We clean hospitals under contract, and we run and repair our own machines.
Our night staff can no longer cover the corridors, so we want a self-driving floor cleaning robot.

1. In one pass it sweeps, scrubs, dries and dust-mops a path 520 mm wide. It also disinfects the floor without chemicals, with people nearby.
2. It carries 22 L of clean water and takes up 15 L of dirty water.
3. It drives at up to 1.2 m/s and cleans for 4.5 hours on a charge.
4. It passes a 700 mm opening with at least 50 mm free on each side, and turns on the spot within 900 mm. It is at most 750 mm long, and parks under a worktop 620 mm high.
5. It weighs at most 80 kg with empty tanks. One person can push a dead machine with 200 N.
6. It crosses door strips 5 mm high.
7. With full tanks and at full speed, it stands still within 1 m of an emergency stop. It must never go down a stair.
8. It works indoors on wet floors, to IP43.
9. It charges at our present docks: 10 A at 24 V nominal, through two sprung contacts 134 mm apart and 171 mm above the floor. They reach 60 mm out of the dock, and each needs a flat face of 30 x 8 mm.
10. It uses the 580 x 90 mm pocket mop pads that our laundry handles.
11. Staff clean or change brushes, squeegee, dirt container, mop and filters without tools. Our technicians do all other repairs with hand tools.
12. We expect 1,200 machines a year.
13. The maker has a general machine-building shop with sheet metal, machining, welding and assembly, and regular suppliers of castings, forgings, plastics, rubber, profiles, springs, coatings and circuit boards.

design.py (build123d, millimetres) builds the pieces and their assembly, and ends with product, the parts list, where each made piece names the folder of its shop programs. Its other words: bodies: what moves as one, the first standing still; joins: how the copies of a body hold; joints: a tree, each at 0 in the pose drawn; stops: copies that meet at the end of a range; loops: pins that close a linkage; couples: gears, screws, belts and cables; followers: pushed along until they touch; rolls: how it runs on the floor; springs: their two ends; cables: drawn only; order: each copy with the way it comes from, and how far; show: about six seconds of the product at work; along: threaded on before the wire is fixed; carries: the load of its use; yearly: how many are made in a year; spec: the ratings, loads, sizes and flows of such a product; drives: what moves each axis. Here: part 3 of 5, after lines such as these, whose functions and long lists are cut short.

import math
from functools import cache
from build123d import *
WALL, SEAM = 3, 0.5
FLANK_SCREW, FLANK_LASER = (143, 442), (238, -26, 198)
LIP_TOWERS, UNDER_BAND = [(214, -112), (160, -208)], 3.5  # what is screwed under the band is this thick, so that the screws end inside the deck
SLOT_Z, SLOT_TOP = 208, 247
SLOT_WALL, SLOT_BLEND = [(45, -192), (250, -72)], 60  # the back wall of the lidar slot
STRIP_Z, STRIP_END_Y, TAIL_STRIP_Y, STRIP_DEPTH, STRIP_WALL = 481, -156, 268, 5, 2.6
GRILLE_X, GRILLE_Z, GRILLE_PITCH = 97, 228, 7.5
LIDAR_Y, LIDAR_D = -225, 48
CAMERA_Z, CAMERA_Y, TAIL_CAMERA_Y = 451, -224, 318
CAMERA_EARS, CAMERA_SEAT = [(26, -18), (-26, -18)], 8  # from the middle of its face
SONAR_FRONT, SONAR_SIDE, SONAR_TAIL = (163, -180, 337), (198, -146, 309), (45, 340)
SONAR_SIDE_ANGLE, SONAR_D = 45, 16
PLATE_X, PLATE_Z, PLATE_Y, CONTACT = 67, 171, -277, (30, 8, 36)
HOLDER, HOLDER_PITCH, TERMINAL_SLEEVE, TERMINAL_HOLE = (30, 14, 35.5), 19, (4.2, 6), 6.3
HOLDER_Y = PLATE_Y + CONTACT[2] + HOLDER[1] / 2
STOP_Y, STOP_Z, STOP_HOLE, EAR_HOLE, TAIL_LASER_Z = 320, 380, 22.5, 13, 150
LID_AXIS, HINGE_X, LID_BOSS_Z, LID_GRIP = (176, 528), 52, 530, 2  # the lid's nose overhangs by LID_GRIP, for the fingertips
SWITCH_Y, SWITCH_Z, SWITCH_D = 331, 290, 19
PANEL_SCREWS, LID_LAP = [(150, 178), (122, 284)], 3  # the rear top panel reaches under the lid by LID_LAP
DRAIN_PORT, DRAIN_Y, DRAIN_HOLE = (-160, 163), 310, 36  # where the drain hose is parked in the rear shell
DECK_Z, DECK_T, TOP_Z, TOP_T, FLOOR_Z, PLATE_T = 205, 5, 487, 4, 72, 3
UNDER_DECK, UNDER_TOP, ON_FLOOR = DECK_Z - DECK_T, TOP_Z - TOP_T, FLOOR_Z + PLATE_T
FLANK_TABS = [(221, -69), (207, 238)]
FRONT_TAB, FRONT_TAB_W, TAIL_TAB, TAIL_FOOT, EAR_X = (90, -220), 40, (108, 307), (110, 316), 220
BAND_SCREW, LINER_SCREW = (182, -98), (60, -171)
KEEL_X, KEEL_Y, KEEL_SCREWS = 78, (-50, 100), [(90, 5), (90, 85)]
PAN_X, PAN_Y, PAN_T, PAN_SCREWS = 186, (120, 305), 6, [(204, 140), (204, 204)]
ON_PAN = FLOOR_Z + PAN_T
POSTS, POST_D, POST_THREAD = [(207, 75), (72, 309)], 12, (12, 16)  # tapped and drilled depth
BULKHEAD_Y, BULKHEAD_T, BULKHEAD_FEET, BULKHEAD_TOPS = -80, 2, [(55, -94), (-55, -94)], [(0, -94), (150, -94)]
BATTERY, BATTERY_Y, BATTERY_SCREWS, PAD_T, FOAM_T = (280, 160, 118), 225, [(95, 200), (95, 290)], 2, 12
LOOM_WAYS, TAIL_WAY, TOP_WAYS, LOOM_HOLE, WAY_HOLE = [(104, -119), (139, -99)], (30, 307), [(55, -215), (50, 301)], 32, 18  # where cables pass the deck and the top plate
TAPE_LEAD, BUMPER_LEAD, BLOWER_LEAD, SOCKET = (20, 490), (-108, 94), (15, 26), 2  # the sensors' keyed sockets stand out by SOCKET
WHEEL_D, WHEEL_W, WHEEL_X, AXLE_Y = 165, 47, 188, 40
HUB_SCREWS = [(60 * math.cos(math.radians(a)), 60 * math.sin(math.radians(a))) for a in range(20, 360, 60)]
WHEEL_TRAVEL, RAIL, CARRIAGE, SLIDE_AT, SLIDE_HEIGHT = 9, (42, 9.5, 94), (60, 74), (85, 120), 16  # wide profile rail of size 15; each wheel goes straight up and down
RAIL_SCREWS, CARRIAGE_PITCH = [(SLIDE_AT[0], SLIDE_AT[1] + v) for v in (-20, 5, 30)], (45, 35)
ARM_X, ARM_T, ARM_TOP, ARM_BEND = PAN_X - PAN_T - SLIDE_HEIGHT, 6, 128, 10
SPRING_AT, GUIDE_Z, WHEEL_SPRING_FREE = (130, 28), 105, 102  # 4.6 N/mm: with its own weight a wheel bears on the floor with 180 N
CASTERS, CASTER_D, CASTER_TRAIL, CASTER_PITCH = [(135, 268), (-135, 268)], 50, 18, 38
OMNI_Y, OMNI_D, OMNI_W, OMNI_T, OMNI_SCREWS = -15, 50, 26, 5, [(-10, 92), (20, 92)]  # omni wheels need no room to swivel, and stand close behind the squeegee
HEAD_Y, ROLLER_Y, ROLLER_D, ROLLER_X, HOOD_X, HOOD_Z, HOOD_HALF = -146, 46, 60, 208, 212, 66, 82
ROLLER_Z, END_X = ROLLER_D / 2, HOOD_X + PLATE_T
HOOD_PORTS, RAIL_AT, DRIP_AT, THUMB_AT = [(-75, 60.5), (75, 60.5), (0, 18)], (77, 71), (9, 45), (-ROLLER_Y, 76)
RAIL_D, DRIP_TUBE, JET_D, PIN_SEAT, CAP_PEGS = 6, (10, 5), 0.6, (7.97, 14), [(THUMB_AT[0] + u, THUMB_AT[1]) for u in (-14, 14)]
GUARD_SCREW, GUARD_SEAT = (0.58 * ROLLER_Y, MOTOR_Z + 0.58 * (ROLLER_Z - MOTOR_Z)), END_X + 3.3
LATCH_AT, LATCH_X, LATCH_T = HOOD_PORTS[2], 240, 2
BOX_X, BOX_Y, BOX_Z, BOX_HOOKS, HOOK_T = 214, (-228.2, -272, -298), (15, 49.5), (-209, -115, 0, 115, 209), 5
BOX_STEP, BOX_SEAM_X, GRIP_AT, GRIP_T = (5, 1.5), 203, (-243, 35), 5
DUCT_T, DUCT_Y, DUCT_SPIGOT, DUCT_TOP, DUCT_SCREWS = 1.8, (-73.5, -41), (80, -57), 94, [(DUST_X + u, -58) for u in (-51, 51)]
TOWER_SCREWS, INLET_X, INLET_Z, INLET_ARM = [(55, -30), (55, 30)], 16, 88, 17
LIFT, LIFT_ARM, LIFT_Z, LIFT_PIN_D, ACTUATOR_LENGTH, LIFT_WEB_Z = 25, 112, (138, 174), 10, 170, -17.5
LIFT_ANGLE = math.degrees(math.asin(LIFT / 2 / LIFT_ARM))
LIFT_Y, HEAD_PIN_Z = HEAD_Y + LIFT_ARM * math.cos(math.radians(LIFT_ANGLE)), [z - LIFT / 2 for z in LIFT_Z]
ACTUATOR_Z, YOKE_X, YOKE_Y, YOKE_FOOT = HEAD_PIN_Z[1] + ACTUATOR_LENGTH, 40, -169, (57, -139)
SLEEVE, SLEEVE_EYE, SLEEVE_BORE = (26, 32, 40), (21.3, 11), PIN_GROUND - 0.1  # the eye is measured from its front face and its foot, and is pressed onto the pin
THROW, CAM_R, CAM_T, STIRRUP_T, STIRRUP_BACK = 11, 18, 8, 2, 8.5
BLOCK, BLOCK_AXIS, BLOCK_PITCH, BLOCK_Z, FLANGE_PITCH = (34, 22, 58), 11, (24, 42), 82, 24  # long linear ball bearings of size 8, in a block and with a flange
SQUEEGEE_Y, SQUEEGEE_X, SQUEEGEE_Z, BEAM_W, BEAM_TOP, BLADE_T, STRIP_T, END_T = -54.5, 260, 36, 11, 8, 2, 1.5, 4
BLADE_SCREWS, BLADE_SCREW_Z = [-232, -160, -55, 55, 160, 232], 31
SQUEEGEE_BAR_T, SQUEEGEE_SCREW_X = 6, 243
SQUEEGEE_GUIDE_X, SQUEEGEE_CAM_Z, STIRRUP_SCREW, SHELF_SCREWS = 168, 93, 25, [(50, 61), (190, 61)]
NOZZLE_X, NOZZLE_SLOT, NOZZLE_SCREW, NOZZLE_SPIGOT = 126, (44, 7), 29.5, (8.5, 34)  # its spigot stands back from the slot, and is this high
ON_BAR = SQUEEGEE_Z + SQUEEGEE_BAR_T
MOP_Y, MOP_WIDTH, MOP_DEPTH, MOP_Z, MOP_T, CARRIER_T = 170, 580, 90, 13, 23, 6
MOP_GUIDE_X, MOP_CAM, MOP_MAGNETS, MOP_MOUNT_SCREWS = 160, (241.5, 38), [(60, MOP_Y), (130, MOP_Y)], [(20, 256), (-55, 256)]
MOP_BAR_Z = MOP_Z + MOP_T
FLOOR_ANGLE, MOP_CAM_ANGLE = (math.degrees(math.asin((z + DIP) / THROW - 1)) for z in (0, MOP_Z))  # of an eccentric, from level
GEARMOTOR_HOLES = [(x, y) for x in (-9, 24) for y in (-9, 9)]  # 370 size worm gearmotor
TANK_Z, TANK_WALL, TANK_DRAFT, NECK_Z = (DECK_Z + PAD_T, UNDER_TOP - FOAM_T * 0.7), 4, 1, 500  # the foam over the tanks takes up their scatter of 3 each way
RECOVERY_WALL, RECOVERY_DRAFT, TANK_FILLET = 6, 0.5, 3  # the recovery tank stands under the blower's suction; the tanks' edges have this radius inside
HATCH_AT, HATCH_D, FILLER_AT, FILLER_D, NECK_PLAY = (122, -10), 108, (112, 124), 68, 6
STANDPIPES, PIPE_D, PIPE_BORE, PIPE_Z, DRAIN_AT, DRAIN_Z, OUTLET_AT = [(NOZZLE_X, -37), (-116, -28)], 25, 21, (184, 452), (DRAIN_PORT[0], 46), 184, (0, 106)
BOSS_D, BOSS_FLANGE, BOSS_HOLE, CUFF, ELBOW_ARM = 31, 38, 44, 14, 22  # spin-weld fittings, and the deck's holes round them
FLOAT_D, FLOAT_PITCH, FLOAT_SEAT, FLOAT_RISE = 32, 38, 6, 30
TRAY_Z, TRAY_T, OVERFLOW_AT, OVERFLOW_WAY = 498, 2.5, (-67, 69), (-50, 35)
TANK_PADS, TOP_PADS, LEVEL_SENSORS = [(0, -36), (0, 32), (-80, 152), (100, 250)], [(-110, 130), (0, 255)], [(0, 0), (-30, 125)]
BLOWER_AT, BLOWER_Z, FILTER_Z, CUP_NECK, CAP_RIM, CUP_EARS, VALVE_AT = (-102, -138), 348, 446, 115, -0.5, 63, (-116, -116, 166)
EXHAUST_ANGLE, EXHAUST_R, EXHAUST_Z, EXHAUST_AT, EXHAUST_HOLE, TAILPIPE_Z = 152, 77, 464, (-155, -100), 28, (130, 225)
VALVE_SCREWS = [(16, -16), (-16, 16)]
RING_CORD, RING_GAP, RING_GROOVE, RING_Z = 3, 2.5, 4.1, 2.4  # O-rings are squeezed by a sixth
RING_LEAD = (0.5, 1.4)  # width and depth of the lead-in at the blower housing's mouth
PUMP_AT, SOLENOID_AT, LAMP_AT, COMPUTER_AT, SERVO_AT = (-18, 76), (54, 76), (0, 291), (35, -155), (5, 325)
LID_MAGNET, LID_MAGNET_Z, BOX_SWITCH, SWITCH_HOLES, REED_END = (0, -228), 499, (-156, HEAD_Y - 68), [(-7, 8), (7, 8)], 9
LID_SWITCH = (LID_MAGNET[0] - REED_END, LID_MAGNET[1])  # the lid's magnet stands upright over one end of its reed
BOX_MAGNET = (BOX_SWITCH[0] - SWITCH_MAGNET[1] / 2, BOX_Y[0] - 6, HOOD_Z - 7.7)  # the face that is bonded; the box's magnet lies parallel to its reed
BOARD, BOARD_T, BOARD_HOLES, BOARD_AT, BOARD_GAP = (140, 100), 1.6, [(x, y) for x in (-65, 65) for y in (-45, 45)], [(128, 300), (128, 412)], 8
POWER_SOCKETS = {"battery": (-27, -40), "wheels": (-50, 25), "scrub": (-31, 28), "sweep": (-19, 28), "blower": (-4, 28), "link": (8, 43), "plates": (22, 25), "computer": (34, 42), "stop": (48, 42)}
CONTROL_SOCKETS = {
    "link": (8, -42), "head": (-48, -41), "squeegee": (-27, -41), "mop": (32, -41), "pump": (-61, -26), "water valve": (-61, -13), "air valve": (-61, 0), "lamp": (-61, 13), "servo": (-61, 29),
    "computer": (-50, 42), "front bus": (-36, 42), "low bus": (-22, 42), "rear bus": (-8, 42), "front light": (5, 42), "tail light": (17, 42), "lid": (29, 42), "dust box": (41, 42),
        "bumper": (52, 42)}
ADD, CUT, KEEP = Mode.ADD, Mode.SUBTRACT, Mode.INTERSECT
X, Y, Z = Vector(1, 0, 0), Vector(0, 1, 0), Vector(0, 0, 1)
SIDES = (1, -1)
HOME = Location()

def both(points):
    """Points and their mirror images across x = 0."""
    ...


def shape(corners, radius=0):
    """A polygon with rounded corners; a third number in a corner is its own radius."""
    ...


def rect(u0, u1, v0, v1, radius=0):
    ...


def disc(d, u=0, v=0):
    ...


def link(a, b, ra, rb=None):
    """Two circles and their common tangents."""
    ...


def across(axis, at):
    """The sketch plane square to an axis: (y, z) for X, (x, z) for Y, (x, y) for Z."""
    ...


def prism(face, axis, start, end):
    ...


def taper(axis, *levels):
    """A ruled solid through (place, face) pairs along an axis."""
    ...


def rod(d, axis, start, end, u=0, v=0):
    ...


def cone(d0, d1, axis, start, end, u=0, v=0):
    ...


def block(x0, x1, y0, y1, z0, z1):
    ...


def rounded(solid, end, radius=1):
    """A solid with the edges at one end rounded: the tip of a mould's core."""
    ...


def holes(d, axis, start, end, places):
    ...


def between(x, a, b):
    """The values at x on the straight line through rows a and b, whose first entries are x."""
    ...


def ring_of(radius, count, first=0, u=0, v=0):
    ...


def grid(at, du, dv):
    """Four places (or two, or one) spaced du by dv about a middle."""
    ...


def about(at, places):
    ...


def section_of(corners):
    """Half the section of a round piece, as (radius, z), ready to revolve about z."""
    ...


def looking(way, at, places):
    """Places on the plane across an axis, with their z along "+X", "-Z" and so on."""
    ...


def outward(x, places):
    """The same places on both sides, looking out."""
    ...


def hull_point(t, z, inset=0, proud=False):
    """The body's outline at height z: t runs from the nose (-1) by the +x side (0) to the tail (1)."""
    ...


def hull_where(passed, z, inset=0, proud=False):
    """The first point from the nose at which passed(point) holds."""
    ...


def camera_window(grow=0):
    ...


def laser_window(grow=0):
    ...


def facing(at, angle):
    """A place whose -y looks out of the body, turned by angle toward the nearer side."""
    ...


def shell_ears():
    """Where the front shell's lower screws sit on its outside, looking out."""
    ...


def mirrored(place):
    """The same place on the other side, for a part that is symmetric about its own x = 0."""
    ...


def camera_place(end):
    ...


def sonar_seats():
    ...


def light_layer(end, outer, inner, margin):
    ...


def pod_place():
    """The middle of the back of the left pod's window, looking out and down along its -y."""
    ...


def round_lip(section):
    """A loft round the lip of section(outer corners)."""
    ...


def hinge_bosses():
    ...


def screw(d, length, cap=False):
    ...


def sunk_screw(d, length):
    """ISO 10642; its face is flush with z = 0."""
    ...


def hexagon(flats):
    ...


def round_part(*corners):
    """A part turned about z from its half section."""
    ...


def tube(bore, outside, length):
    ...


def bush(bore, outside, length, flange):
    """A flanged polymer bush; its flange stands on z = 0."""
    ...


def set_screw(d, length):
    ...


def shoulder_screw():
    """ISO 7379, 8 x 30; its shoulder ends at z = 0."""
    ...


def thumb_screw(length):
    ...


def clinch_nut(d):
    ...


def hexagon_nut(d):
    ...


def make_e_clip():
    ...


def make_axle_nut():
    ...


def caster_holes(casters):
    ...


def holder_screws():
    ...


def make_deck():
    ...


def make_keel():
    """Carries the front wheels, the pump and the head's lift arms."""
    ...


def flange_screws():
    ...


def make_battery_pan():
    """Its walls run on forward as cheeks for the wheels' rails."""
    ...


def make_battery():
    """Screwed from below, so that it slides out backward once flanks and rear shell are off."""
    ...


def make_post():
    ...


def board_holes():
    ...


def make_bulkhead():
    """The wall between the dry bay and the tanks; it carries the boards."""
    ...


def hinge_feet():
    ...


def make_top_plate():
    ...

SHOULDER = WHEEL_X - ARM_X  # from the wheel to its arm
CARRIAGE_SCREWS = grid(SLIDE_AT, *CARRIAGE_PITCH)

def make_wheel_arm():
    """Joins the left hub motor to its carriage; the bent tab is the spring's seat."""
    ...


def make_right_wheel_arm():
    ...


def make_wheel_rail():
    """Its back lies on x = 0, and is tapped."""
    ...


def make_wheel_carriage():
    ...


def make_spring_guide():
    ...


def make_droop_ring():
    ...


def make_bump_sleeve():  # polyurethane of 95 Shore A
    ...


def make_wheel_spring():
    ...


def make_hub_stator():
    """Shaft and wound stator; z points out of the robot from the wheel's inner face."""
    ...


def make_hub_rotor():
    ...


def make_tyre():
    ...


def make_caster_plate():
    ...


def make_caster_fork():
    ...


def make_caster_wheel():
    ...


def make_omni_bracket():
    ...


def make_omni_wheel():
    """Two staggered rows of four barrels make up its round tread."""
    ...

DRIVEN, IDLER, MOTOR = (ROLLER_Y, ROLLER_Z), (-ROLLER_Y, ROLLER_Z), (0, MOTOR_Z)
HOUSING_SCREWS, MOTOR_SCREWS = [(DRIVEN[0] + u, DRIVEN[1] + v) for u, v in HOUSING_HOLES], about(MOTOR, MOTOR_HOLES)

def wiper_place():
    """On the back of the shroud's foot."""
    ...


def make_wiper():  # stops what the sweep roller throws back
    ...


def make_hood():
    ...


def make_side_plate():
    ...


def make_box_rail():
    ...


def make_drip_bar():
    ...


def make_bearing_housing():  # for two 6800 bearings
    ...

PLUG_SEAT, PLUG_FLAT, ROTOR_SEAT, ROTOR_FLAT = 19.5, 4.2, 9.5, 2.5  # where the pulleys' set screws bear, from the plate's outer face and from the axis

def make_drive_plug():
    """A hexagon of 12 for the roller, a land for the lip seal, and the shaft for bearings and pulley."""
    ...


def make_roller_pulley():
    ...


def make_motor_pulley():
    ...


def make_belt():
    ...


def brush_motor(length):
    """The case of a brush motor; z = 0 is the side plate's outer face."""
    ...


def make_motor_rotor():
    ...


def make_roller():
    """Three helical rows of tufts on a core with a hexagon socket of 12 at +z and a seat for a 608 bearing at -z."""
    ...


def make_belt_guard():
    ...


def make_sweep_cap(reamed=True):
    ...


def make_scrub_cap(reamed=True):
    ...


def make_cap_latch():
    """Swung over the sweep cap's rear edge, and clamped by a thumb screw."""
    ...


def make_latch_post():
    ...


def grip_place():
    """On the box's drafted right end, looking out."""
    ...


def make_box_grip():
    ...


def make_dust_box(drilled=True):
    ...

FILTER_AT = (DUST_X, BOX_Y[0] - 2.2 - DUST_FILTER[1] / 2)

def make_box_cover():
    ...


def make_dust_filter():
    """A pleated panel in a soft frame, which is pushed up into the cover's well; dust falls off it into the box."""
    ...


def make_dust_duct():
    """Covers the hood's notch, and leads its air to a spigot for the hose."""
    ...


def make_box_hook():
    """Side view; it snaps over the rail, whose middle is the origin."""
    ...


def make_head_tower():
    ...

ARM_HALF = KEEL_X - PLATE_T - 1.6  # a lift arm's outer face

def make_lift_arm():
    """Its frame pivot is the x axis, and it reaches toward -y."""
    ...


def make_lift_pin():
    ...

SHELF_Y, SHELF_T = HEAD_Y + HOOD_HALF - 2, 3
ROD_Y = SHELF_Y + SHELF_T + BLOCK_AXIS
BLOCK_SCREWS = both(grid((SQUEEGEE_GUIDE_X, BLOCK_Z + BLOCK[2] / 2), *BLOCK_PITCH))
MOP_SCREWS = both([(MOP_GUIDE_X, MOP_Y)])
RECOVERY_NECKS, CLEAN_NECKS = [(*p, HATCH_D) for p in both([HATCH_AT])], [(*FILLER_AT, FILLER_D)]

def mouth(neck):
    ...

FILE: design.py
def tray_room(inset):
    x, (fx, fy), front, back = HATCH_AT[0] + 64, FILLER_AT, HATCH_AT[1] - 64, OVERFLOW_AT[1] + 13
    def plan(d):
        corners = [(x, front, 40), (x, back - 8, 20), (fx + 44, back + 14, 20), (fx + 44, fy + 44, 30), (fx - 44, fy + 44, 30), (fx - 44, back, 10), (-x, back, 40), (-x, front, 40)]
        return offset(shape(corners), -d, mode=Mode.PRIVATE).face()

    return taper("Z", (TOP_Z + inset, plan(inset + 0.3)), (TRAY_Z + inset, plan(inset + 0.05)))


def make_spill_tray():
    """Lies round the three necks; what is spilt or overfilled leaves by its spigot."""
    outside, inside = tray_room(0), tray_room(TRAY_T)
    with BuildPart() as tray:
        add([outside, cone(10.4, 10, "Z", TOP_Z, TOP_Z - 18, *OVERFLOW_AT)])
        add([rounded(inside, -Z), cone(7, 6.6, "Z", TOP_Z + TRAY_T, TOP_Z - 18, *OVERFLOW_AT)], mode=CUT)
        add([rod(d + NECK_PLAY, "Z", TOP_Z, TOP_Z + TRAY_T, x, y) for x, y, d in RECOVERY_NECKS + CLEAN_NECKS], mode=CUT)
    return tray.part


def make_standpipe():
    return tube(PIPE_BORE, PIPE_D, PIPE_Z[1] - DECK_Z)


def weld_flange(bore):
    """The flange and pilot of a spin-weld fitting, for the recovery tank's floor, which lies on z = 0."""
    return [(PIPE_D / 2, -6), (BOSS_FLANGE / 2, -6), (BOSS_FLANGE / 2, 0), (BOSS_D / 2, 0), (BOSS_D / 2, RECOVERY_WALL), (bore / 2, RECOVERY_WALL)]


def make_pipe_boss():
    """A socket for the standpipe above, and a spigot for the hose below."""
    end, seat = PIPE_Z[0] - TANK_Z[0], DECK_Z - TANK_Z[0]
    return round_part((PIPE_BORE / 2, end), (PIPE_D / 2, end), *weld_flange(PIPE_D), (PIPE_D / 2, seat), (PIPE_BORE / 2, seat))


def make_drain_fitting():
    with BuildPart() as fitting:
        revolve(section_of([(PIPE_BORE / 2, -6), *weld_flange(PIPE_BORE)[1:]]), Axis.Z)
        add(Pos(0, 0, DRAIN_Z - TANK_Z[0]) * elbow(15, TANK_Z[0] - 6 - DRAIN_Z, ELBOW_ARM + 8, PIPE_D, PIPE_BORE))
    return fitting.part


def tank_fitting(above):
    """Spin-welded into a tank's floor, which lies on z = 0."""
    return round_part((3, -22), (4.5, -22), (4.5, -10), (10, -10), (10, 0), (8, 0), (8, above), (3, above))


def lid_section(d, rim=5):
    """A lid for a neck of that diameter: a rim, a plug with a groove for its O-ring, and a knob. z = 0 is the neck's top."""
    r, bore, groove = d / 2 + rim, mouth(d) / 2 - 0.25, mouth(d) / 2 - RING_GAP
    plug = [(groove - 2.2, 0, 1), (groove - 2, -6.5), (bore - 1, -6.5), (bore, -5), (bore, -RING_GROOVE), (groove, -RING_GROOVE), (groove, 0)]
    return [*plug, (r, 0), (r, 2.5), (9, 2.5, 1), (8.8, 9, 2), (0, 9), (0, 6.5), (6.3, 6.5, 1), (6.5, 0)]


def make_hatch():
    return round_part(*lid_section(HATCH_D))


def make_filler_cap():
    with BuildPart() as cap:
        revolve(section_of(lid_section(FILLER_D)), Axis.Z)
        add(rod(2, "Z", 0, 12), mode=CUT)  # vent
    return cap.part


def basket_room(inset):
    return cone(84 - 2 * inset, 88 - 2 * inset, "Z", inset, 56 + inset)


BASKET_AT = (HATCH_AT[0], HATCH_AT[1] - 4)
PIPE_OFFSET = (STANDPIPES[0][0] - BASKET_AT[0], STANDPIPES[0][1] - BASKET_AT[1])

def make_basket():
    """Set on the suction standpipe, whose top is 24 over its floor."""
    with BuildPart() as basket:
        add(basket_room(0))
        add(rounded(basket_room(2), -Z), mode=CUT)
        add(cone(PIPE_D + 4.8, PIPE_D + 4.2, "Z", 1, 26, *PIPE_OFFSET))
        add([cone(PIPE_D + 0.7, PIPE_D + 0.25, "Z", 0, 24, *PIPE_OFFSET), rod(PIPE_D - 4, "Z", 0, 30, *PIPE_OFFSET)], mode=CUT)
        add([prism(link((-x, y), (x, y), 1.25), "Z", 0, 2) for y, x in ((0, 34), (6, 34), (12, 32), (18, 29), (24, 24), (30, 15))], mode=CUT)
    return basket.part


FLOAT_Z = FLOAT_SEAT - math.sqrt(FLOAT_D ** 2 - PIPE_BORE ** 2) / 2 - FLOAT_RISE  # the middle of the ball at rest, from the standpipe's top


def make_float_cage():
    """A return bend on the blower's standpipe; its other leg ends in a seat that faces down, over the ball's cage."""
    r, bore, inside, floor = PIPE_D / 2, PIPE_BORE / 2, FLOAT_D / 2 + 1, FLOAT_Z - FLOAT_D / 2
    with BuildPart() as cage:
        revolve(section_of([(r + 0.1, -15), (r + 2, -15), (r + 2, FLOAT_SEAT + 3), (bore, FLOAT_SEAT + 3), (bore, 0), (r + 0.1, 0)]), Axis.Z)
        revolve(across("Z", FLOAT_SEAT + 3) * (disc(PIPE_D) - disc(PIPE_BORE)), Axis((0, FLOAT_PITCH / 2, FLOAT_SEAT + 3), -X), 180)
        add(Pos(0, FLOAT_PITCH) * round_part((0, floor - 2), (inside + 2, floor - 2), (inside + 2, FLOAT_SEAT + 3), (bore, FLOAT_SEAT + 3), (bore, FLOAT_SEAT), (inside, FLOAT_SEAT), (inside, floor), (0, floor)))
        add([Pos(0, FLOAT_PITCH) * Rot(0, 0, a) * block(10, 21, -9, 9, floor, FLOAT_SEAT - 3) for a in range(45, 360, 90)], mode=CUT)
    return cage.part


def make_float_ball():
    with BuildPart() as ball:
        Sphere(FLOAT_D / 2)
    return ball.part


def housing_section(inset):
    """The blower housing's cup: a step seats the filter."""
    return [(0, BLOWER_Z - WALL + inset), (51 - inset, BLOWER_Z - WALL + inset), (52 - inset, FILTER_Z - WALL + inset), (54.6 - inset, FILTER_Z - WALL + inset),
        (55.1 - inset, TOP_Z + WALL), (0, TOP_Z + WALL)]


def exhaust_place():
    """Where the exhaust elbow's axes meet; its y looks at the housing's middle, and its z down."""
    return Plane((*ring_of(EXHAUST_R, 1, EXHAUST_ANGLE)[0], EXHAUST_Z), -Y.rotate(Axis.Z, EXHAUST_ANGLE), -Z).location


def cup_ears(angles, t):
    return [prism(link((0, 0), ring_of(CUP_EARS, 1, a)[0], 16, 7), "Z", 0, t) for a in angles]


def make_blower_housing(drilled=True):
    bore, rim = housing_section(WALL)[-2]
    with BuildPart() as housing:
        revolve(section_of(housing_section(0)), Axis.Z)
        add([rod(116, "Z", TOP_Z, TOP_Z + WALL), *(Pos(0, 0, TOP_Z) * ear for ear in cup_ears(range(45, 360, 90), WALL))])
        revolve(section_of(housing_section(WALL)), Axis.Z, mode=CUT)
        add(cone(2 * (bore + RING_LEAD[0]), 2 * (bore - RING_LEAD[0]), "Z", rim, rim - 2 * RING_LEAD[1]), mode=CUT)  # leads the cap's O-ring in
        add([rod(30, "Z", 340, 350), rod(7, "Z", 340, 350, *BLOWER_LEAD), *holes(4.5, "Z", 340, 350, ring_of(30, 3)), *holes(4.5, "Z", TOP_Z, TOP_Z + WALL, ring_of(CUP_EARS, 4, 45))], mode=CUT)
        if drilled:
            add(exhaust_place() * rod(PIPE_D, "Y", 15, 32), mode=CUT)
    return housing.part


def make_filter_cap():
    """Shuts the housing, and holds the filter on its seat; z = 0 is the housing's rim."""
    with BuildPart() as cap:
        revolve(section_of(lid_section(CUP_NECK, CAP_RIM)), Axis.Z)
        add([ear - rod(100, "Z", 0, 3) for ear in cup_ears((45, 225), 2.5)])
        add(holes(4.5, "Z", 0, 3, ring_of(CUP_EARS, 2, 45)), mode=CUT)
    return cap.part


def make_exhaust_elbow():
    return elbow(15, ELBOW_ARM + 2, EXHAUST_R - 51.6, PIPE_D - 0.1, PIPE_BORE)


def make_exhaust_pipe():
    return tube(PIPE_BORE, PIPE_D, TAILPIPE_Z[1] - TAILPIPE_Z[0])


def make_blower():
    with BuildPart() as blower:
        revolve(section_of([(10.5, -22), (12.5, -22), (12.5, 0), (41, 0, 3), (41, 36, 3), (30, 40), (30, 76, 4), (0, 76), (0, 10), (10.5, 10)]), Axis.Z)
        add(holes(4, "Z", 0, 8, ring_of(30, 3)), mode=CUT)
    return blower.part


def make_silencer():
    return tube(84, 96, 90)


def make_filter():
    """The air enters its middle from below, and leaves through the pleats all round."""
    high = TOP_Z + WALL - FILTER_Z
    with BuildPart() as cartridge:
        revolve(section_of([(28, 0), (51.3, 0), (51.3, 3), (43, 3), (43, high), (0, high), (0, high - 3), (28, high - 3)]), Axis.Z)
        add([Rot(0, 0, a) * block(31, 44, -1, 1, 3, high - 3) for a in range(0, 360, 15)], mode=CUT)  # pleats
    return cartridge.part


def make_air_valve():
    """Joins its top port to the front one (dust box) or to the rear one (recovery tank); its motor hangs underneath."""
    top = UNDER_DECK - VALVE_AT[2]
    with BuildPart() as valve:
        add([prism(rect(-22, 22, -22, 22, 4), "Z", -22, top), rod(PIPE_D, "Y", -42, 42), rod(PIPE_D, "Z", 0, top + 24), prism(rect(-20, 20, -6, 32, 5), "Z", -50, -22)])
        add([rod(PIPE_BORE, "Y", -42, 42), rod(PIPE_BORE, "Z", 0, top + 24), *holes(4, "Z", top - 8, top, VALVE_SCREWS)], mode=CUT)
    return valve.part


def make_pump():
    with BuildPart() as pump:
        add([block(-40, 40, -18, 18, 0, 8), rod(38, "X", -48, 12, 0, 24), prism(rect(-20, 20, 4, 46, 6), "X", 12, 44), *holes(8, "Z", 40, 60, grid((28, 0), 0, 22))])
        add([*holes(4, "Z", 0, 7, grid((0, 0), 60, 0)), *holes(4, "Z", 30, 60, grid((28, 0), 0, 22)), rod(28, "X", 24, 32, 0, 26)], mode=CUT)
    return pump.part


def make_solenoid_valve():
    with BuildPart() as valve:
        add([block(-12, 12, -15, 26, 0, 22), rod(24, "Z", 22, 52), rod(8, "Y", -27, -15, 0, 14), rod(8, "Z", 22, 36, 0, 20)])
        add([*holes(4, "Z", 0, 7, grid((0, 0), 0, 18)), rod(4, "Y", -27, 22, 0, 14), rod(4, "Z", 14, 36, 0, 20)], mode=CUT)
    return valve.part


def elbow(bend, leg, arm, d, bore):
    """A pipe with one leg along z and the other along y; their axes meet at the origin."""
    with BuildPart() as pipe:
        with BuildLine(Plane.YZ) as path:
            FilletPolyline((0, leg), (0, 0), (arm, 0), radius=bend)
        sweep(Pos(0, 0, leg) * (disc(d) - disc(bore)), path.line)
    return pipe.part


AIR_LEG = PIPE_Z[0] - VALVE_AT[2]


def make_air_elbow():
    """Its cuff is stretched over a spigot, which ends AIR_LEG from the corner."""
    r = PIPE_D / 2
    with BuildPart() as fitting:
        add(elbow(15, AIR_LEG - 2, -ELBOW_ARM, PIPE_D, PIPE_BORE))
        add(Pos(0, 0, AIR_LEG) * round_part((r - 2, -2), (r + 2, -2), (r + 2, 10), (r - 0.5, 10), (r - 0.5, 0), (r - 2, 0)))
    return fitting.part


def make_drip_elbow():
    """Its stem is bonded into the drip bar, and its flange lies on the tower's floor."""
    leg, floor = DRIP_AT[1] + DRIP_TUBE[0] / 2 - INLET_Z, HOOD_Z + PLATE_T - INLET_Z
    with BuildPart() as fitting:
        add([elbow(5, leg, INLET_ARM, 6, 2.5), Pos(0, 0, leg - 3) * tube(2.5, 3.9, 3)])
        revolve(section_of([(2, floor), (17, floor), (17, floor + 2.5), (6.5, floor + 2.5), (6.5, floor + 12), (2, floor + 12)]), Axis.Z)
    return fitting.part


def make_drain_cock():
    """The drain hose's end with its screw cap. It is parked in a grommet whose outer face is z = 0, and pulls out to reach a bucket or gully."""
    with BuildPart() as cock:
        revolve(section_of([(10.5, -32), (12.5, -32), (12.5, -16), (15.3, -16), (16.3, -12), (16.3, 0), (18, 0), (18, 11, 1), (0, 11), (0, 8), (10.5, 8)]), Axis.Z)
        add(prism(rect(-2, 2, -14, 14, 1.5), "Z", 11, 22))  # grip
    return cock.part


# ---------------------------------------------------------------- electrics and sensors

def make_board():
    with BuildPart() as board:
        extrude(rect(-BOARD[0] / 2, BOARD[0] / 2, -BOARD[1] / 2, BOARD[1] / 2), BOARD_T)
        add(holes(3.2, "Z", 0, BOARD_T, BOARD_HOLES), mode=CUT)
    return board.part


def make_power_board():
    return make_board()


def make_controller_board():
    return make_board()


def make_servo_drive():
    with BuildPart() as drive:
        add([block(-48, 48, -75, 75, 0, 2.5), prism(rect(-48, 48, -65, 65, 3), "Z", 2.5, 24), *(block(-44, 44, y - 5, y + 5, 24, 34) for y in (-56, 56))])
        add(holes(4.5, "Z", 0, 3, grid((0, 0), 70, 142)), mode=CUT)
    return drive.part


def make_computer():
    with BuildPart() as computer:
        extrude(rect(-60, 60, -40, 40, 5), -42)
        add([block(x - 1.5, x + 1.5, -40, 40, -42, -32) for x in range(-49, 50, 7)] + holes(4, "Z", -8, 0, grid((0, 0), 100, 60)), mode=CUT)
    return computer.part


def make_uv_lamp():
    with BuildPart() as lamp:
        add([prism(rect(-66, 66, -21, 21, 4), "Z", -46, 0), block(-82, 82, -10, 10, -3, 0)])
        add([prism(rect(-56, 56, -14, 14, 3), "Z", -46, -41), *holes(4.5, "Z", -3, 0, grid((0, 0), 148, 0))], mode=CUT)  # its quartz window lies back in a light shield
    return lamp.part


def make_lidar():
    with BuildPart() as lidar:
        revolve(section_of([(0, 0), (LIDAR_D / 2, 0), (LIDAR_D / 2, 26, 1), (LIDAR_D / 2 - 2, 26), (LIDAR_D / 2 - 2.5, 40, 3), (0, 40)]), Axis.Z)
        add([prism(rect(-26, 26, -26, 26, 5), "Z", -34, 0), prism(rect(-39, 39, -8, 8, 4), "Z", -UNDER_BAND, 0)])
        add(holes(4.5, "Z", -UNDER_BAND, 0, both([(33, 0)])), mode=CUT)
    return lidar.part


def make_depth_camera():
    """Its window looks along -y through a wall whose inside is y = 0."""
    with BuildPart() as camera:
        add([prism(link((-32, 0), (32, 0), 11), "Y", 0, 20), prism(Pos(0, -CAMERA_Z) * camera_window(), "Y", -WALL, 0), block(-6, 6, 11, 17, -11 - SOCKET, -11)])
        add([prism(link((x, 0), (x, z), 5) - disc(3.9, x, z), "Y", CAMERA_SEAT, CAMERA_SEAT + 2.5) for x, z in CAMERA_EARS])
    return camera.part


def make_sonar():
    with BuildPart() as sonar:
        add([rod(SONAR_D, "Y", -4, WALL + 0.1), rod(20, "Y", WALL + 0.1, 14 - SOCKET), block(-7, 7, 14 - SOCKET, 14, -3, 3)])
        add(rod(SONAR_D - 3, "Y", -4, -3), mode=CUT)
    return sonar.part


def make_line_laser():
    with BuildPart() as laser:
        add([prism(laser_window(), "Y", -2, 0), prism(rect(-11, 11, -11, 11, 2), "Y", 0, 15), block(-7, 7, 7, 13, -11 - SOCKET, -11)])
    return laser.part


def make_speaker():
    with BuildPart() as speaker:
        add([cone(37, 30, "Y", 0, 7), rod(20, "Y", 7, 15)])
        add(cone(32, 14, "Y", 0, 4), mode=CUT)
    return speaker.part


def make_stop_button():
    with BuildPart() as button:
        add([rod(22, "Y", -26, 10), rod(29, "Y", 0, 4), cone(38, 32, "Y", 10, 17)])
    return button.part


def make_button_nut():
    with BuildPart() as nut:
        add(prism(hexagon(27) - disc(22), "Y", -WALL - 4, -WALL))
    return nut.part


def make_main_switch():
    with BuildPart() as switch:
        add([rod(SWITCH_D, "Y", -20, 0), cone(22, 20, "Y", 0, 2)])
    return switch.part


def make_switch_nut():
    with BuildPart() as nut:
        add(prism(hexagon(22) - disc(SWITCH_D), "Y", -WALL - 3, -WALL))
    return nut.part


def make_screen():
    with BuildPart() as screen:
        add([prism(rect(-83, 83, -52, 52, 5), "Z", 0, 2), prism(rect(-76, 76, -42, 42, 2), "Z", -10, 0)])
    return screen.part


def make_charging_plate():
    width, height, length = CONTACT
    with BuildPart() as plate:
        extrude(across("Y", 0) * rect(-width / 2, width / 2, -height / 2, height / 2), length, Y)
        add([rod(4, "Y", length - 8, length), rod(3.3, "Y", length - 11, length)], mode=CUT)  # for the cable's lug
    return plate.part


def make_plate_holder():
    """Hangs under the deck; it insulates a charging plate, and bears the dock's push."""
    width, depth, height = HOLDER
    with BuildPart() as holder:
        extrude(rect(-width / 2, width / 2, -depth / 2, depth / 2), -height)
        add([*holes(4.5, "Z", -height, 0, grid((0, 0), HOLDER_PITCH, 0)), rod(TERMINAL_HOLE, "Y", -depth, depth, 0, PLATE_Z - UNDER_DECK)], mode=CUT)
    return holder.part


def make_terminal_sleeve():
    """Lies in the holder between the cable's lug and the plate, so that the screw clamps metal only."""
    return tube(*TERMINAL_SLEEVE, HOLDER[1])


def make_reed_switch():
    with BuildPart() as switch:
        extrude(rect(-14, 14, -4, 4, 2), 6)
        extrude(rect(-12, 12, 0, 12, 2), 2)
        add(holes(3.4, "Z", 0, 2, SWITCH_HOLES), mode=CUT)
    return switch.part


def make_bumper_strip():
    def section(corners):
        (r0, z0), (r1, z1) = corners[:2]
        top = between(z0 + 13, (z0, r0), (z1, r1))[0]
        return [(r0 + 0.1, z0 + 0.3), (r0 + 1.8, z0 + 0.3), (top + 1.8, z0 + 13), (top + 0.1, z0 + 13)]

    with BuildPart() as strip:
        add(round_lip(section))
    return strip.part


def make_led_tape():
    return light_layer(-1, STRIP_WALL + 0.1, STRIP_DEPTH - 0.1, 2.5)


def make_tail_led_tape():
    return light_layer(1, STRIP_WALL + 0.1, STRIP_DEPTH - 0.1, 2.5)


def make_hinge_base():
    y, z = LID_AXIS
    with BuildPart() as base:
        add([prism(link((y, z), (y, TOP_Z + 6), 5.5), "X", 2.6, 15), block(2.6, 15, y - 6, y + 30, TOP_Z, TOP_Z + 3), rod(5, "X", -2.6, 2.6, y, z), rod(8, "X", -4, -2.6, y, z)])
        add(holes(4.5, "Z", TOP_Z, TOP_Z + 3, [(x - HINGE_X, y) for x, y in hinge_feet()[:2]]), mode=CUT)
    return base.part


def make_hinge_arm():
    y, z = LID_AXIS
    neck = (disc(78, y, z) - disc(66, y, z)) & shape([(y, z), (y - 50, z), (y - 50, z - 50), (y - 3, z - 50)])
    with BuildPart() as arm:
        add([prism(neck.face(), "X", -2.5, 2.5), prism(link((y, z), (y - 5, z - 35.5), 5, 3), "X", -2.5, 2.5), block(-7, 7, y - 95, y - 33, LID_BOSS_Z - 3, LID_BOSS_Z)])
        add([rod(5, "X", -3, 3, y, z), *holes(3.9, "Z", LID_BOSS_Z - 3, LID_BOSS_Z, [(0, p[1]) for p in hinge_bosses()[::2]])], mode=CUT)
    return arm.part


# ---------------------------------------------------------------- where the copies stand

ALONG_X = Plane((0, 0, 0), Y, X).location  # a part drawn about z, laid along +x
HEAD = Pos(0, HEAD_Y, 0)
ENDS = [HEAD, HEAD * Rot(0, 0, 180)]  # the left end drives the scrub roller, the right end the sweep roller
WHEELS = outward(WHEEL_X, [(AXLE_Y, WHEEL_D / 2)])
LIFT_ARMS = [Location((0, LIFT_Y, z), (LIFT_ANGLE, 0, 0)) for z in LIFT_Z]
LIFT_PINS = [(LIFT_Y, z) for z in LIFT_Z] + [(HEAD_Y, z) for z in HEAD_PIN_Z]
GEARMOTORS = [Plane((0, SHELF_Y, SQUEEGEE_CAM_Z), -X, Y).location, Plane((0, *MOP_CAM), -X, -Y).location]
CAM_SHAFTS = [GEARMOTORS[0] * Rot(0, 0, FLOOR_ANGLE), GEARMOTORS[1] * Rot(0, 0, -MOP_CAM_ANGLE)]
GUIDES = both([(SQUEEGEE_GUIDE_X, ROD_Y, ON_BAR), (MOP_GUIDE_X, MOP_Y, MOP_BAR_Z + PLATE_T)])  # where the guide rods stand
SLIDES = [Location((side * (PAN_X - PAN_T), *SLIDE_AT), (0, 0, 90 - side * 90)) for side in SIDES]
OMNI_X = KEEL_X + OMNI_T
VALVE_TILT = 28  # of the elbow on the air valve's front port
AIR_ELBOWS = [Pos(*STANDPIPES[1], VALVE_AT[2]), HEAD * Plane((*DUCT_SPIGOT, DUCT_TOP + AIR_LEG), Y, -Z).location,
    Pos(VALVE_AT) * Rot(0, VALVE_TILT, 0) * Plane((0, -42 - AIR_LEG, 0), -Z, Y).location]
EXHAUST = Pos(*BLOWER_AT) * exhaust_place()
FLOAT_AT = (STANDPIPES[1][0], STANDPIPES[1][1] + FLOAT_PITCH, PIPE_Z[1] + FLOAT_Z)
COCK = looking("+Y", DRAIN_Y + 1.5, [DRAIN_PORT])[0]
SPRINGS = both([SPRING_AT])
BOARDS = looking("-Y", BULKHEAD_Y - BOARD_GAP, BOARD_AT)
CLAMP_Y = BEAM_W / 2 + BLADE_T


def at_ends(way, x, places):
    return [end * p for end in ENDS for p in looking(way, x, places)]


def on_beam(y):
    """A blade or strip whose rear face stands y behind the beam's middle."""
    return looking("-Y", SQUEEGEE_Y + y, [(0, 0)])[0]


def stood(z, places):
    return [Pos(*p[:2], z) for p in places]


def speaker_place():
    (x0, y0), (x1, y1) = SLOT_WALL
    y1 += WALL * 0.15
    return facing((GRILLE_X - 2, between(GRILLE_X - 2, (x0, y0), (x1, y1))[0] + WALL + 0.05, GRILLE_Z + 1), math.degrees(math.atan2(y1 - y0, x1 - x0)))


AT = {
    "Tank pad": stood(DECK_Z, TANK_PADS),
    "Top pad": stood(UNDER_TOP - FOAM_T, TOP_PADS),
    "Post": stood(DECK_Z, both(POSTS)),
    "Post screw": looking("-Z", UNDER_DECK, both(POSTS)) + looking("+Z", TOP_Z, both(POSTS)),
    "Keel screw": looking("-Z", UNDER_DECK - PLATE_T, both(KEEL_SCREWS)),
    "Pan screw": looking("-Z", UNDER_DECK - PAN_T, both(PAN_SCREWS)),
    "Battery screw": looking("-Z", FLOOR_Z, both(BATTERY_SCREWS)),
    "Caster nut": looking("-X", KEEL_X - PLATE_T, OMNI_SCREWS) + looking("+X", PLATE_T - KEEL_X, OMNI_SCREWS),
    "Omni bracket": [Pos(x, 0, 0) * ALONG_X for x in (KEEL_X, -OMNI_X)],
    "Bracket screw": outward(OMNI_X, OMNI_SCREWS),
    "Omni wheel": outward(OMNI_X + 15, [(OMNI_Y, OMNI_D / 2)]),
    "Omni axle": outward(OMNI_X, [(OMNI_Y, OMNI_D / 2)]),
    "Omni nut": outward(KEEL_X - 5.2, [(OMNI_Y, OMNI_D / 2)]),
    "Clinch nut": looking("-Z", UNDER_TOP - BULKHEAD_T, BULKHEAD_TOPS) + looking("+Y", BULKHEAD_Y, grid(SERVO_AT, 70, 142)) + at_ends("-X", HOOD_X, [THUMB_AT]),
    "Bulkhead screw": looking("+Z", DECK_Z + BULKHEAD_T, BULKHEAD_FEET) + looking("+Z", TOP_Z, BULKHEAD_TOPS),
    "Caster plate": stood(0, CASTERS),
    "Caster fork": stood(0, CASTERS),
    "Caster wheel": [Pos(x, y + CASTER_TRAIL, CASTER_D / 2) * ALONG_X for x, y in CASTERS],
    "Caster screw": looking("-Z", FLOOR_Z - 3, caster_holes(CASTERS)),
    "Wheel rail": SLIDES,
    "Wheel carriage": SLIDES,
    "Rail screw": outward(PAN_X, RAIL_SCREWS),
    "Carriage screw": looking("-X", ARM_X - ARM_T, CARRIAGE_SCREWS) + looking("+X", ARM_T - ARM_X, CARRIAGE_SCREWS),
    "Hub stator": WHEELS,
    "Hub rotor": WHEELS,
    "Tyre": WHEELS,
    "Hub screw": [wheel * p for wheel in WHEELS for p in stood(WHEEL_W - 3, HUB_SCREWS)],
    "Axle nut": [wheel * Pos(0, 0, -SHOULDER - ARM_T - 8) for wheel in WHEELS],
    "Wheel spring": stood(ARM_TOP, SPRINGS),
    "Spring guide": stood(GUIDE_Z + 2, SPRINGS),
    "Droop ring": stood(GUIDE_Z + 2, SPRINGS),
    "Bump sleeve": stood(ARM_TOP + WHEEL_TRAVEL, SPRINGS),
    "Guide washer": stood(GUIDE_Z, SPRINGS),
    "Guide bolt": looking("-Z", GUIDE_Z, SPRINGS),
    "Side plate": ENDS,
    "Hood screw": at_ends("+X", END_X, HOOD_PORTS[:2]) + at_ends("+X", END_X, [LATCH_AT])[1:],
    "Drip plug": outward(END_X, [(HEAD_Y + DRIP_AT[0], DRIP_AT[1])]),
    "Bearing housing": at_ends("+X", END_X, [DRIVEN]),
    "Housing screw": at_ends("-X", HOOD_X, HOUSING_SCREWS),
    "Drive bearing inner": [p * Pos(0, 0, z) for p in at_ends("+X", END_X, [DRIVEN]) for z in (0, 5)],
    "Lip seal": at_ends("+X", HOOD_X, [DRIVEN]),
    "Drive plug": at_ends("+X", END_X, [DRIVEN]),
    "Roller pulley": at_ends("+X", END_X, [DRIVEN]),
    "Pulley screw": [p * looking("+X", PLUG_FLAT + 10, [(0, PLUG_SEAT)])[0] for p in at_ends("+X", END_X, [DRIVEN])],
    "Motor pulley": at_ends("+X", END_X, [MOTOR]),
    "Pinion screw": [p * looking("+X", ROTOR_FLAT + 4, [(0, ROTOR_SEAT)])[0] for p in at_ends("+X", END_X, [MOTOR])],
    "Motor screw": at_ends("+X", END_X, MOTOR_SCREWS),
    "Belt": ENDS,
    "Belt guard": ENDS,
    "Guard screw": at_ends("+X", GUARD_SEAT, [GUARD_SCREW]),
    "Idler bearing inner": at_ends("+X", ROLLER_X - 7, [IDLER]),
    "Idler pin": at_ends("+X", ROLLER_X - 10, [IDLER]),
    "Thumb screw": at_ends("+X", END_X + 3, [THUMB_AT]) + at_ends("+X", LATCH_X + LATCH_T, [LATCH_AT])[:1],
    "Tower screw": [HEAD * p for p in looking("+Z", HOOD_Z + PLATE_T, both(TOWER_SCREWS))],
    "Lift arm": LIFT_ARMS,
    "Lift bush": [arm * p for arm in LIFT_ARMS for p in outward(ARM_HALF, [(0, 0), (-LIFT_ARM, 0)])],
    "Lift pin": looking("+X", 0, LIFT_PINS),
    "E-clip": [p for at in LIFT_PINS for p in outward(KEEL_X + 0.65, [at])] + outward(YOKE_X + 0.65, [(HEAD_Y, ACTUATOR_Z)]),
    "Pin sleeve": [Pos(p) for p in both([(YOKE_X - PLATE_T - 0.3 - SLEEVE[0] / 2, HEAD_Y, ACTUATOR_Z)])],
    "Yoke screw": looking("+Z", DECK_Z + PLATE_T, both([YOKE_FOOT])),
    "Gearmotor": GEARMOTORS,
    "Gearmotor shaft": CAM_SHAFTS,
    "Cam": [p * Pos(0, 0, 7.5) for p in CAM_SHAFTS],
    "Cam clip": [p * Pos(0, 0, 7.5 + CAM_T) for p in CAM_SHAFTS],
    "Gearmotor screw": [motor * p for motor in GEARMOTORS for p in stood(SHELF_T, GEARMOTOR_HOLES)],
    "Guide block": stood(BLOCK_Z, GUIDES[:2]),
    "Block screw": looking("-Y", SHELF_Y, BLOCK_SCREWS),
    "Guide bush": stood(ON_PAN, GUIDES[2:]),
    "Bush screw": stood(ON_PAN + 5, flange_screws()),
    "Guide rod": [Pos(p) for p in GUIDES],
    "Rod screw": looking("-Z", SQUEEGEE_Z, [p[:2] for p in GUIDES[:2]]),
    "Mop screw": looking("-Z", MOP_BAR_Z, MOP_SCREWS),
    "Squeegee spring": stood(ON_BAR, GUIDES[:2]),
    "Mop spring": stood(MOP_BAR_Z + PLATE_T, GUIDES[2:]),
    "Shelf screw": looking("+Y", SHELF_Y + SHELF_T, both(SHELF_SCREWS)),
    "Clamp strip": [on_beam(-CLAMP_Y), on_beam(CLAMP_Y + STRIP_T)],
    "Blade screw": [p for way, side in (("-Y", -1), ("+Y", 1)) for p in looking(way, SQUEEGEE_Y + side * (CLAMP_Y + STRIP_T), [(x, BLADE_SCREW_Z) for x in BLADE_SCREWS])],
    "Squeegee end": [Pos(x, SQUEEGEE_Y, 0) * ALONG_X for x in (SQUEEGEE_X, -SQUEEGEE_X - END_T)],
    "End screw": outward(SQUEEGEE_X + END_T, [(SQUEEGEE_Y, SQUEEGEE_Z - BEAM_TOP / 2)]),
    "Beam screw": stood(ON_BAR + STIRRUP_T, both([(STIRRUP_SCREW, SQUEEGEE_Y)])),
    "Nozzle screw": stood(ON_BAR + 3, grid((NOZZLE_X, SQUEEGEE_Y), 2 * NOZZLE_SCREW, 0)),
    "Squeegee screw": stood(ON_BAR, both([(SQUEEGEE_SCREW_X, SQUEEGEE_Y)])),
    "Port screw": [HEAD * p for p in stood(HOOD_Z + DUCT_T, DUCT_SCREWS)],
    "Box hook": [Pos(x - HOOK_T / 2, HEAD_Y - RAIL_AT[0], RAIL_AT[1]) * ALONG_X for x in BOX_HOOKS],
    "Mop magnet": stood(MOP_BAR_Z - CARRIER_T, both(MOP_MAGNETS)),
    "Mount screw": looking("-Z", FLOOR_Z - SHELF_T, MOP_MOUNT_SCREWS),
    "Lamp screw": looking("-Z", FLOOR_Z - 3, grid(LAMP_AT, 148, 0)),
    "Pump screw": looking("-Z", FLOOR_Z, grid(PUMP_AT, 60, 0) + grid(SOLENOID_AT, 0, 18)),
    "Valve screw": stood(DECK_Z, about(VALVE_AT, VALVE_SCREWS)),
    "Air elbow": AIR_ELBOWS,
    "Standpipe": stood(DECK_Z, STANDPIPES),
    "Pipe boss": stood(TANK_Z[0], STANDPIPES),
    "Neck gasket": stood(UNDER_TOP - FOAM_T, both([HATCH_AT])),
    "Loom grommet": stood(DECK_Z, LOOM_WAYS),
    "Top grommet": stood(TOP_Z, TOP_WAYS),
    "Hatch": stood(NECK_Z, both([HATCH_AT])),
    "Hatch ring": stood(NECK_Z - RING_Z, both([HATCH_AT])),
    "Level sensor": stood(UNDER_DECK, LEVEL_SENSORS),
    "Blower screw": looking("-Z", BLOWER_Z - WALL, ring_of(30, 3, 0, *BLOWER_AT)),
    "Cup screw": stood(TOP_Z + WALL, ring_of(CUP_EARS, 2, 135, *BLOWER_AT)),
    "Cap screw": stood(TOP_Z + WALL + 2.5, ring_of(CUP_EARS, 2, 45, *BLOWER_AT)),
    "Standoff": looking("-Y", BULKHEAD_Y, board_holes()),
    "Board screw": looking("-Y", BULKHEAD_Y - BOARD_GAP - BOARD_T, board_holes()),
    "Servo screw": looking("-Y", BULKHEAD_Y - BULKHEAD_T - 2.5, grid(SERVO_AT, 70, 142)),
    "Computer screw": looking("+Z", TOP_Z, grid(COMPUTER_AT, 100, 60)),
    "Lidar screw": looking("-Z", UNDER_DECK - UNDER_BAND, both([(33, LIDAR_Y)])),
    "Depth camera": [camera_place(end) for end in (-1, 1)],
    "Camera screw": [camera_place(end) * p for end in (-1, 1) for p in looking("+Y", CAMERA_SEAT + 2.5, CAMERA_EARS)],
    "Sonar": sonar_seats() + [Location((x, hull_where(lambda p: p.Y > 300 and p.X < abs(x), z).Y - 0.5, z), (0, 0, 180)) for x, z in both([SONAR_TAIL])],
    "Line laser": [pod_place(), mirrored(pod_place()), *(facing(p, 90) for p in both([FLANK_LASER])), Location((0, hull_point(1, TAIL_LASER_Z, WALL + 0.15).Y, TAIL_LASER_Z), (0, 0, 180))],
    "Speaker": [speaker_place(), mirrored(speaker_place())],
    "Charging plate": [Pos(p) for p in both([(PLATE_X, PLATE_Y, PLATE_Z)])],
    "Plate holder": stood(UNDER_DECK, both([(PLATE_X, HOLDER_Y)])),
    "Holder screw": looking("-Z", UNDER_DECK - HOLDER[2], holder_screws()),
    "Terminal sleeve": looking("+Y", HOLDER_Y - HOLDER[1] / 2, both([(PLATE_X, PLATE_Z)])),
    "Terminal screw": looking("+Y", HOLDER_Y + HOLDER[1] / 2, both([(PLATE_X, PLATE_Z)])),
    "Reed switch": [Pos(*LID_SWITCH, TOP_Z), Pos(*BOX_SWITCH, HOOD_Z)],

    "Switch screw": stood(TOP_Z + 2, about(LID_SWITCH, SWITCH_HOLES)) + stood(HOOD_Z + 2, about(BOX_SWITCH, SWITCH_HOLES)),
    "Switch magnet": [Pos(*LID_MAGNET, LID_MAGNET_Z), *looking("+X", BOX_MAGNET[0], [BOX_MAGNET[1:]])],
    "Band screw": looking("+Z", SLOT_Z, both([BAND_SCREW])),
    "Lip screw": looking("-Z", UNDER_DECK - UNDER_BAND, both(LIP_TOWERS)),
    "Liner screw": stood(SLOT_Z + WALL, both([LINER_SCREW])),
    "Ear screw": shell_ears(),
    "Shell screw": looking("+Z", TOP_Z + WALL, both([FRONT_TAB, TAIL_TAB])) + looking("-Z", UNDER_DECK - WALL, both([TAIL_FOOT])),
    "Flank foot screw": looking("-Z", UNDER_DECK - WALL, both(FLANK_TABS)),
    "Flank screw": outward(EAR_X + WALL, [FLANK_SCREW]),
    "Panel screw": looking("+Z", TOP_Z + WALL, both(PANEL_SCREWS)),
    "Hinge base": [Pos(side * HINGE_X, 0, 0) for side in SIDES],
    "Hinge arm": [Pos(side * HINGE_X, 0, 0) for side in SIDES],
    "Hinge screw": looking("+Z", TOP_Z + 3, hinge_feet()),
    "Lid screw": looking("-Z", LID_BOSS_Z - 3, hinge_bosses()),
}
AT |= {"Drive bearing outer": AT["Drive bearing inner"], "Idler bearing outer": AT["Idler bearing inner"]}


def copies(piece, places):
    return [place * piece for place in places]


# ---------------------------------------------------------------- cables and hoses

BEND = 3.7  # radius of a bend, in diameters
REAR_LOOM = [(218.5, -45), (224, 35), (214, 195), (192, 268), (156, 310), (100, 320)]  # between the tanks and the shells


def port(at, way, body="frame"):
    """Where a cable or hose leaves a piece."""
    return body, Vector(at), Vector(way)


def port_on(place, at, way):
    plane = Plane(place)
    return port(plane.from_local_coords(at), plane.from_local_coords(way) - plane.origin)


def sensor_port(name, k, side=-1):
    """The bus comes in on one side of a sensor and goes on from the other."""
    at, way = {"Sonar": ((4 * side, 14, 0), Y), "Line laser": ((4 * side, 10, -11 - SOCKET), -Z), "Level sensor": ((5 * side, 0, -4), -Z)}[name]
    return port_on(AT[name][k - 1], at, way)


def elbow_port(k):
    return port_on(AIR_ELBOWS[k], (0, -ELBOW_ARM, 0), -Y)


def camera_port(k):
    return port_on(AT["Depth camera"][k], (0, 14, -11 - SOCKET), -Z)


def computer_port(y, z=16):
    return port((COMPUTER_AT[0] + 60, COMPUTER_AT[1] + y, UNDER_TOP - z), X)


def servo_port(x, end):
    return port((SERVO_AT[0] + x, BULKHEAD_Y - BULKHEAD_T - 29, SERVO_AT[1] + end * 61), Z * end)


def to_rear(z):
    return [(*p, z) for p in REAR_LOOM]


def laid(d, start, corners, end=None):
    """Points and directions from a port round a row of corners; the first corner, and the last before an end, are set on the ports' axes."""
    body, at, way = start
    points = [at, *map(Vector, corners)]
    if corners:
        points[1] = at + way * (points[1] - at).dot(way)
    if end:
        points[-1:] = [end[1] + end[2] * (points[-1] - end[1]).dot(end[2]), end[1]]
    ways = [way, *((b - a).normalized() for a, b in zip(points[1:], points[2:]))]
    through = [(at, way)]
    for corner, before, after in zip(points[1:], ways, ways[1:]):
        half = math.radians(before.get_angle(after)) / 2
        reach, middle = BEND * d * math.tan(half), corner + (after - before) * BEND * d * math.tan(half / 2) / math.cos(half) / 2
        through += [(corner - before * reach, before), *[(middle, (before + after).normalized())] * (half > 0.3), (corner + after * reach, after)]
    through.append((points[-1], ways[-1]))
    return [(body, p, w) for (p, w), (last, _) in zip(through, [(at - Z * d, way), *through]) if (p - last).length > 0.05]


def cable(d, start, end, corners=(), tail=(), finish="black rubber"):
    """To a moving part it hangs free between its last corner, where it is tied, and the end of its tail on that part."""
    if end[0] == "frame" and corners:
        through = laid(d, start, corners, end)
    else:
        through = laid(d, start, corners) + [(body, p, -w) for body, p, w in laid(d, end, tail)[::-1]]
    return {"d": d, "finish": finish, "through": [[body, [round(v, 3) for v in p], [round(v, 4) for v in w]] for body, p, w in through]}


def hose(d, start, end, corners=(), tail=()):
    # Hoses go over their spigots with a cuff and a clip; those to the squeegee, the head and the drain are wire-wound stretch hoses. All are drawn plain, from spigot to spigot
    return cable(d, start, end, corners, tail, "dark grey rubber" if d > 12 else "white plastic")


POWER, CONTROL = ({name: port_on(board, (*at, BOARD_T), Z) for name, at in sockets.items()} for board, sockets in zip(BOARDS, (POWER_SOCKETS, CONTROL_SOCKETS)))


if __name__ == "__main__":
    roller = make_roller()
    assembly = Compound(children=[
        HOME * make_deck(),  # Deck-1
        HOME * make_keel(),  # Keel-1
        HOME * make_battery_pan(),  # Battery pan-1
        HOME * make_bulkhead(),  # Bulkhead-1
        HOME * make_top_plate(),  # Top plate-1
        *copies(make_post(), AT["Post"]),  # Post
        *copies(screw(5, 12), AT["Post screw"]),  # Post screw
        *copies(screw(5, 8), AT["Keel screw"]),  # Keel screw
        *copies(screw(5, 12), AT["Pan screw"]),  # Pan screw
        *copies(screw(4, 8), AT["Bulkhead screw"]),  # Bulkhead screw
        Pos(0, 0, ON_PAN) * make_battery(),  # Battery-1
        *copies(screw(5, 12), AT["Battery screw"]),  # Battery screw
        *copies(clinch_nut(4), AT["Clinch nut"]),  # Clinch nut
        *copies(clinch_nut(5), AT["Caster nut"]),  # Caster nut
        *copies(make_caster_plate(), AT["Caster plate"]),  # Caster plate
        *copies(make_caster_fork(), AT["Caster fork"]),  # Caster fork
        *copies(make_caster_wheel(), AT["Caster wheel"]),  # Caster wheel
        *copies(screw(5, 8), AT["Caster screw"]),  # Caster screw
        *copies(make_omni_bracket(), AT["Omni bracket"]),  # Omni bracket
        *copies(screw(5, 12), AT["Bracket screw"]),  # Bracket screw
        *copies(make_omni_wheel(), AT["Omni wheel"]),  # Omni wheel
        *copies(shoulder_screw(), AT["Omni axle"]),  # Omni axle
        *copies(hexagon_nut(6), AT["Omni nut"]),  # Omni nut
        *copies(make_wheel_rail(), AT["Wheel rail"]),  # Wheel rail
        *copies(make_wheel_carriage(), AT["Wheel carriage"]),  # Wheel carriage
        *copies(sunk_screw(5, 12), AT["Rail screw"]),  # Rail screw
        HOME * make_wheel_arm(),  # Wheel arm-1
        HOME * make_right_wheel_arm(),  # Right wheel arm-1
        *copies(screw(4, 10), AT["Carriage screw"]),  # Carriage screw
        *copies(make_hub_stator(), AT["Hub stator"]),  # Hub stator
        *copies(make_hub_rotor(), AT["Hub rotor"]),  # Hub rotor
        *copies(make_tyre(), AT["Tyre"]),  # Tyre
        *copies(screw(4, 5), AT["Hub screw"]),  # Hub screw
        *copies(make_axle_nut(), AT["Axle nut"]),  # Axle nut
        *copies(make_wheel_spring(), AT["Wheel spring"]),  # Wheel spring
        *copies(make_spring_guide(), AT["Spring guide"]),  # Spring guide
        *copies(make_droop_ring(), AT["Droop ring"]),  # Droop ring
        *copies(make_bump_sleeve(), AT["Bump sleeve"]),  # Bump sleeve
        *copies(tube(5.5, 18, 2), AT["Guide washer"]),  # Guide washer
        *copies(screw(5, 100, True), AT["Guide bolt"]),  # Guide bolt
        HEAD * make_hood(),  # Hood-1
        *copies(make_side_plate(), AT["Side plate"]),  # Side plate
        *copies(screw(4, 12), AT["Hood screw"]),  # Hood screw
        HEAD * wiper_place() * make_wiper(),  # Wiper-1
        Pos(-END_X, HEAD_Y - RAIL_AT[0], RAIL_AT[1]) * ALONG_X * make_box_rail(),  # Box rail-1
        Plane((-HOOD_X, HEAD_Y + DRIP_AT[0], DRIP_AT[1]), Y, X).location * make_drip_bar(),  # Drip bar-1
        *copies(set_screw(6, 10), AT["Drip plug"]),  # Drip plug
        *copies(make_bearing_housing(), AT["Bearing housing"]),  # Bearing housing
        *copies(screw(3, 10), AT["Housing screw"]),  # Housing screw
        *copies(tube(10, 12.9, 5), AT["Drive bearing inner"]),  # Drive bearing inner
        *copies(tube(12.95, 19, 5), AT["Drive bearing outer"]),  # Drive bearing outer
        *copies(tube(12, 16, PLATE_T - 0.2), AT["Lip seal"]),  # Lip seal
        *copies(make_drive_plug(), AT["Drive plug"]),  # Drive plug
        *copies(make_roller_pulley(), AT["Roller pulley"]),  # Roller pulley
        *copies(set_screw(4, 10), AT["Pulley screw"]),  # Pulley screw
        AT["Motor pulley"][0] * brush_motor(118),  # Scrub motor-1
        AT["Motor pulley"][0] * make_motor_rotor(),  # Scrub rotor-1
        AT["Motor pulley"][1] * brush_motor(92),  # Sweep motor-1
        AT["Motor pulley"][1] * make_motor_rotor(),  # Sweep rotor-1
        *copies(make_motor_pulley(), AT["Motor pulley"]),  # Motor pulley
        *copies(set_screw(3, 4), AT["Pinion screw"]),  # Pinion screw
        *copies(screw(3, 8), AT["Motor screw"]),  # Motor screw
        *copies(make_belt(), AT["Belt"]),  # Belt
        *copies(make_belt_guard(), AT["Belt guard"]),  # Belt guard
        *copies(screw(3, 6), AT["Guard screw"]),  # Guard screw
        ENDS[0] * looking("+X", 0, [DRIVEN])[0] * roller,  # Scrub roller-1
        ENDS[1] * looking("+X", 0, [DRIVEN])[0] * roller,  # Sweep roller-1
        *copies(tube(8, 12.5, 7), AT["Idler bearing inner"]),  # Idler bearing inner
        *copies(tube(12.55, 22, 7), AT["Idler bearing outer"]),  # Idler bearing outer
        *copies(round_part((0, 0), (3.2, 0), (4, 0.8), (4, 23.2), (3.2, 24), (0, 24)), AT["Idler pin"]),  # Idler pin
        ENDS[0] * make_sweep_cap(),  # Sweep cap-1
        ENDS[1] * make_scrub_cap(),  # Scrub cap-1
        at_ends("+X", END_X, [LATCH_AT])[0] * make_latch_post(),  # Latch post-1
        at_ends("+X", LATCH_X, [LATCH_AT])[0] * make_cap_latch(),  # Cap latch-1
        *copies(thumb_screw(8), AT["Thumb screw"]),  # Thumb screw
        HOME * make_dust_box(),  # Dust box-1
        grip_place() * make_box_grip(),  # Box grip-1
        grip_place() * Pos(0, 0, GRIP_T) * screw(4, 12),  # Grip screw-1
        grip_place() * Pos(0, 0, -2.5 - 3.2) * hexagon_nut(4),  # Grip nut-1
        HOME * make_box_cover(),  # Box cover-1
        Pos(*FILTER_AT, BOX_Z[1]) * make_dust_filter(),  # Dust filter-1
        HEAD * make_dust_duct(),  # Dust duct-1
        *copies(make_box_hook(), AT["Box hook"]),  # Box hook
        HEAD * make_head_tower(),  # Head tower-1
        *copies(screw(4, 8), AT["Tower screw"]),  # Tower screw
        *copies(make_lift_arm(), AT["Lift arm"]),  # Lift arm
        *copies(bush(LIFT_PIN_D, 12, PLATE_T, 18), AT["Lift bush"]),  # Lift bush
        *copies(make_lift_pin(), AT["Lift pin"]),  # Lift pin
        *copies(make_e_clip(), AT["E-clip"]),  # E-clip
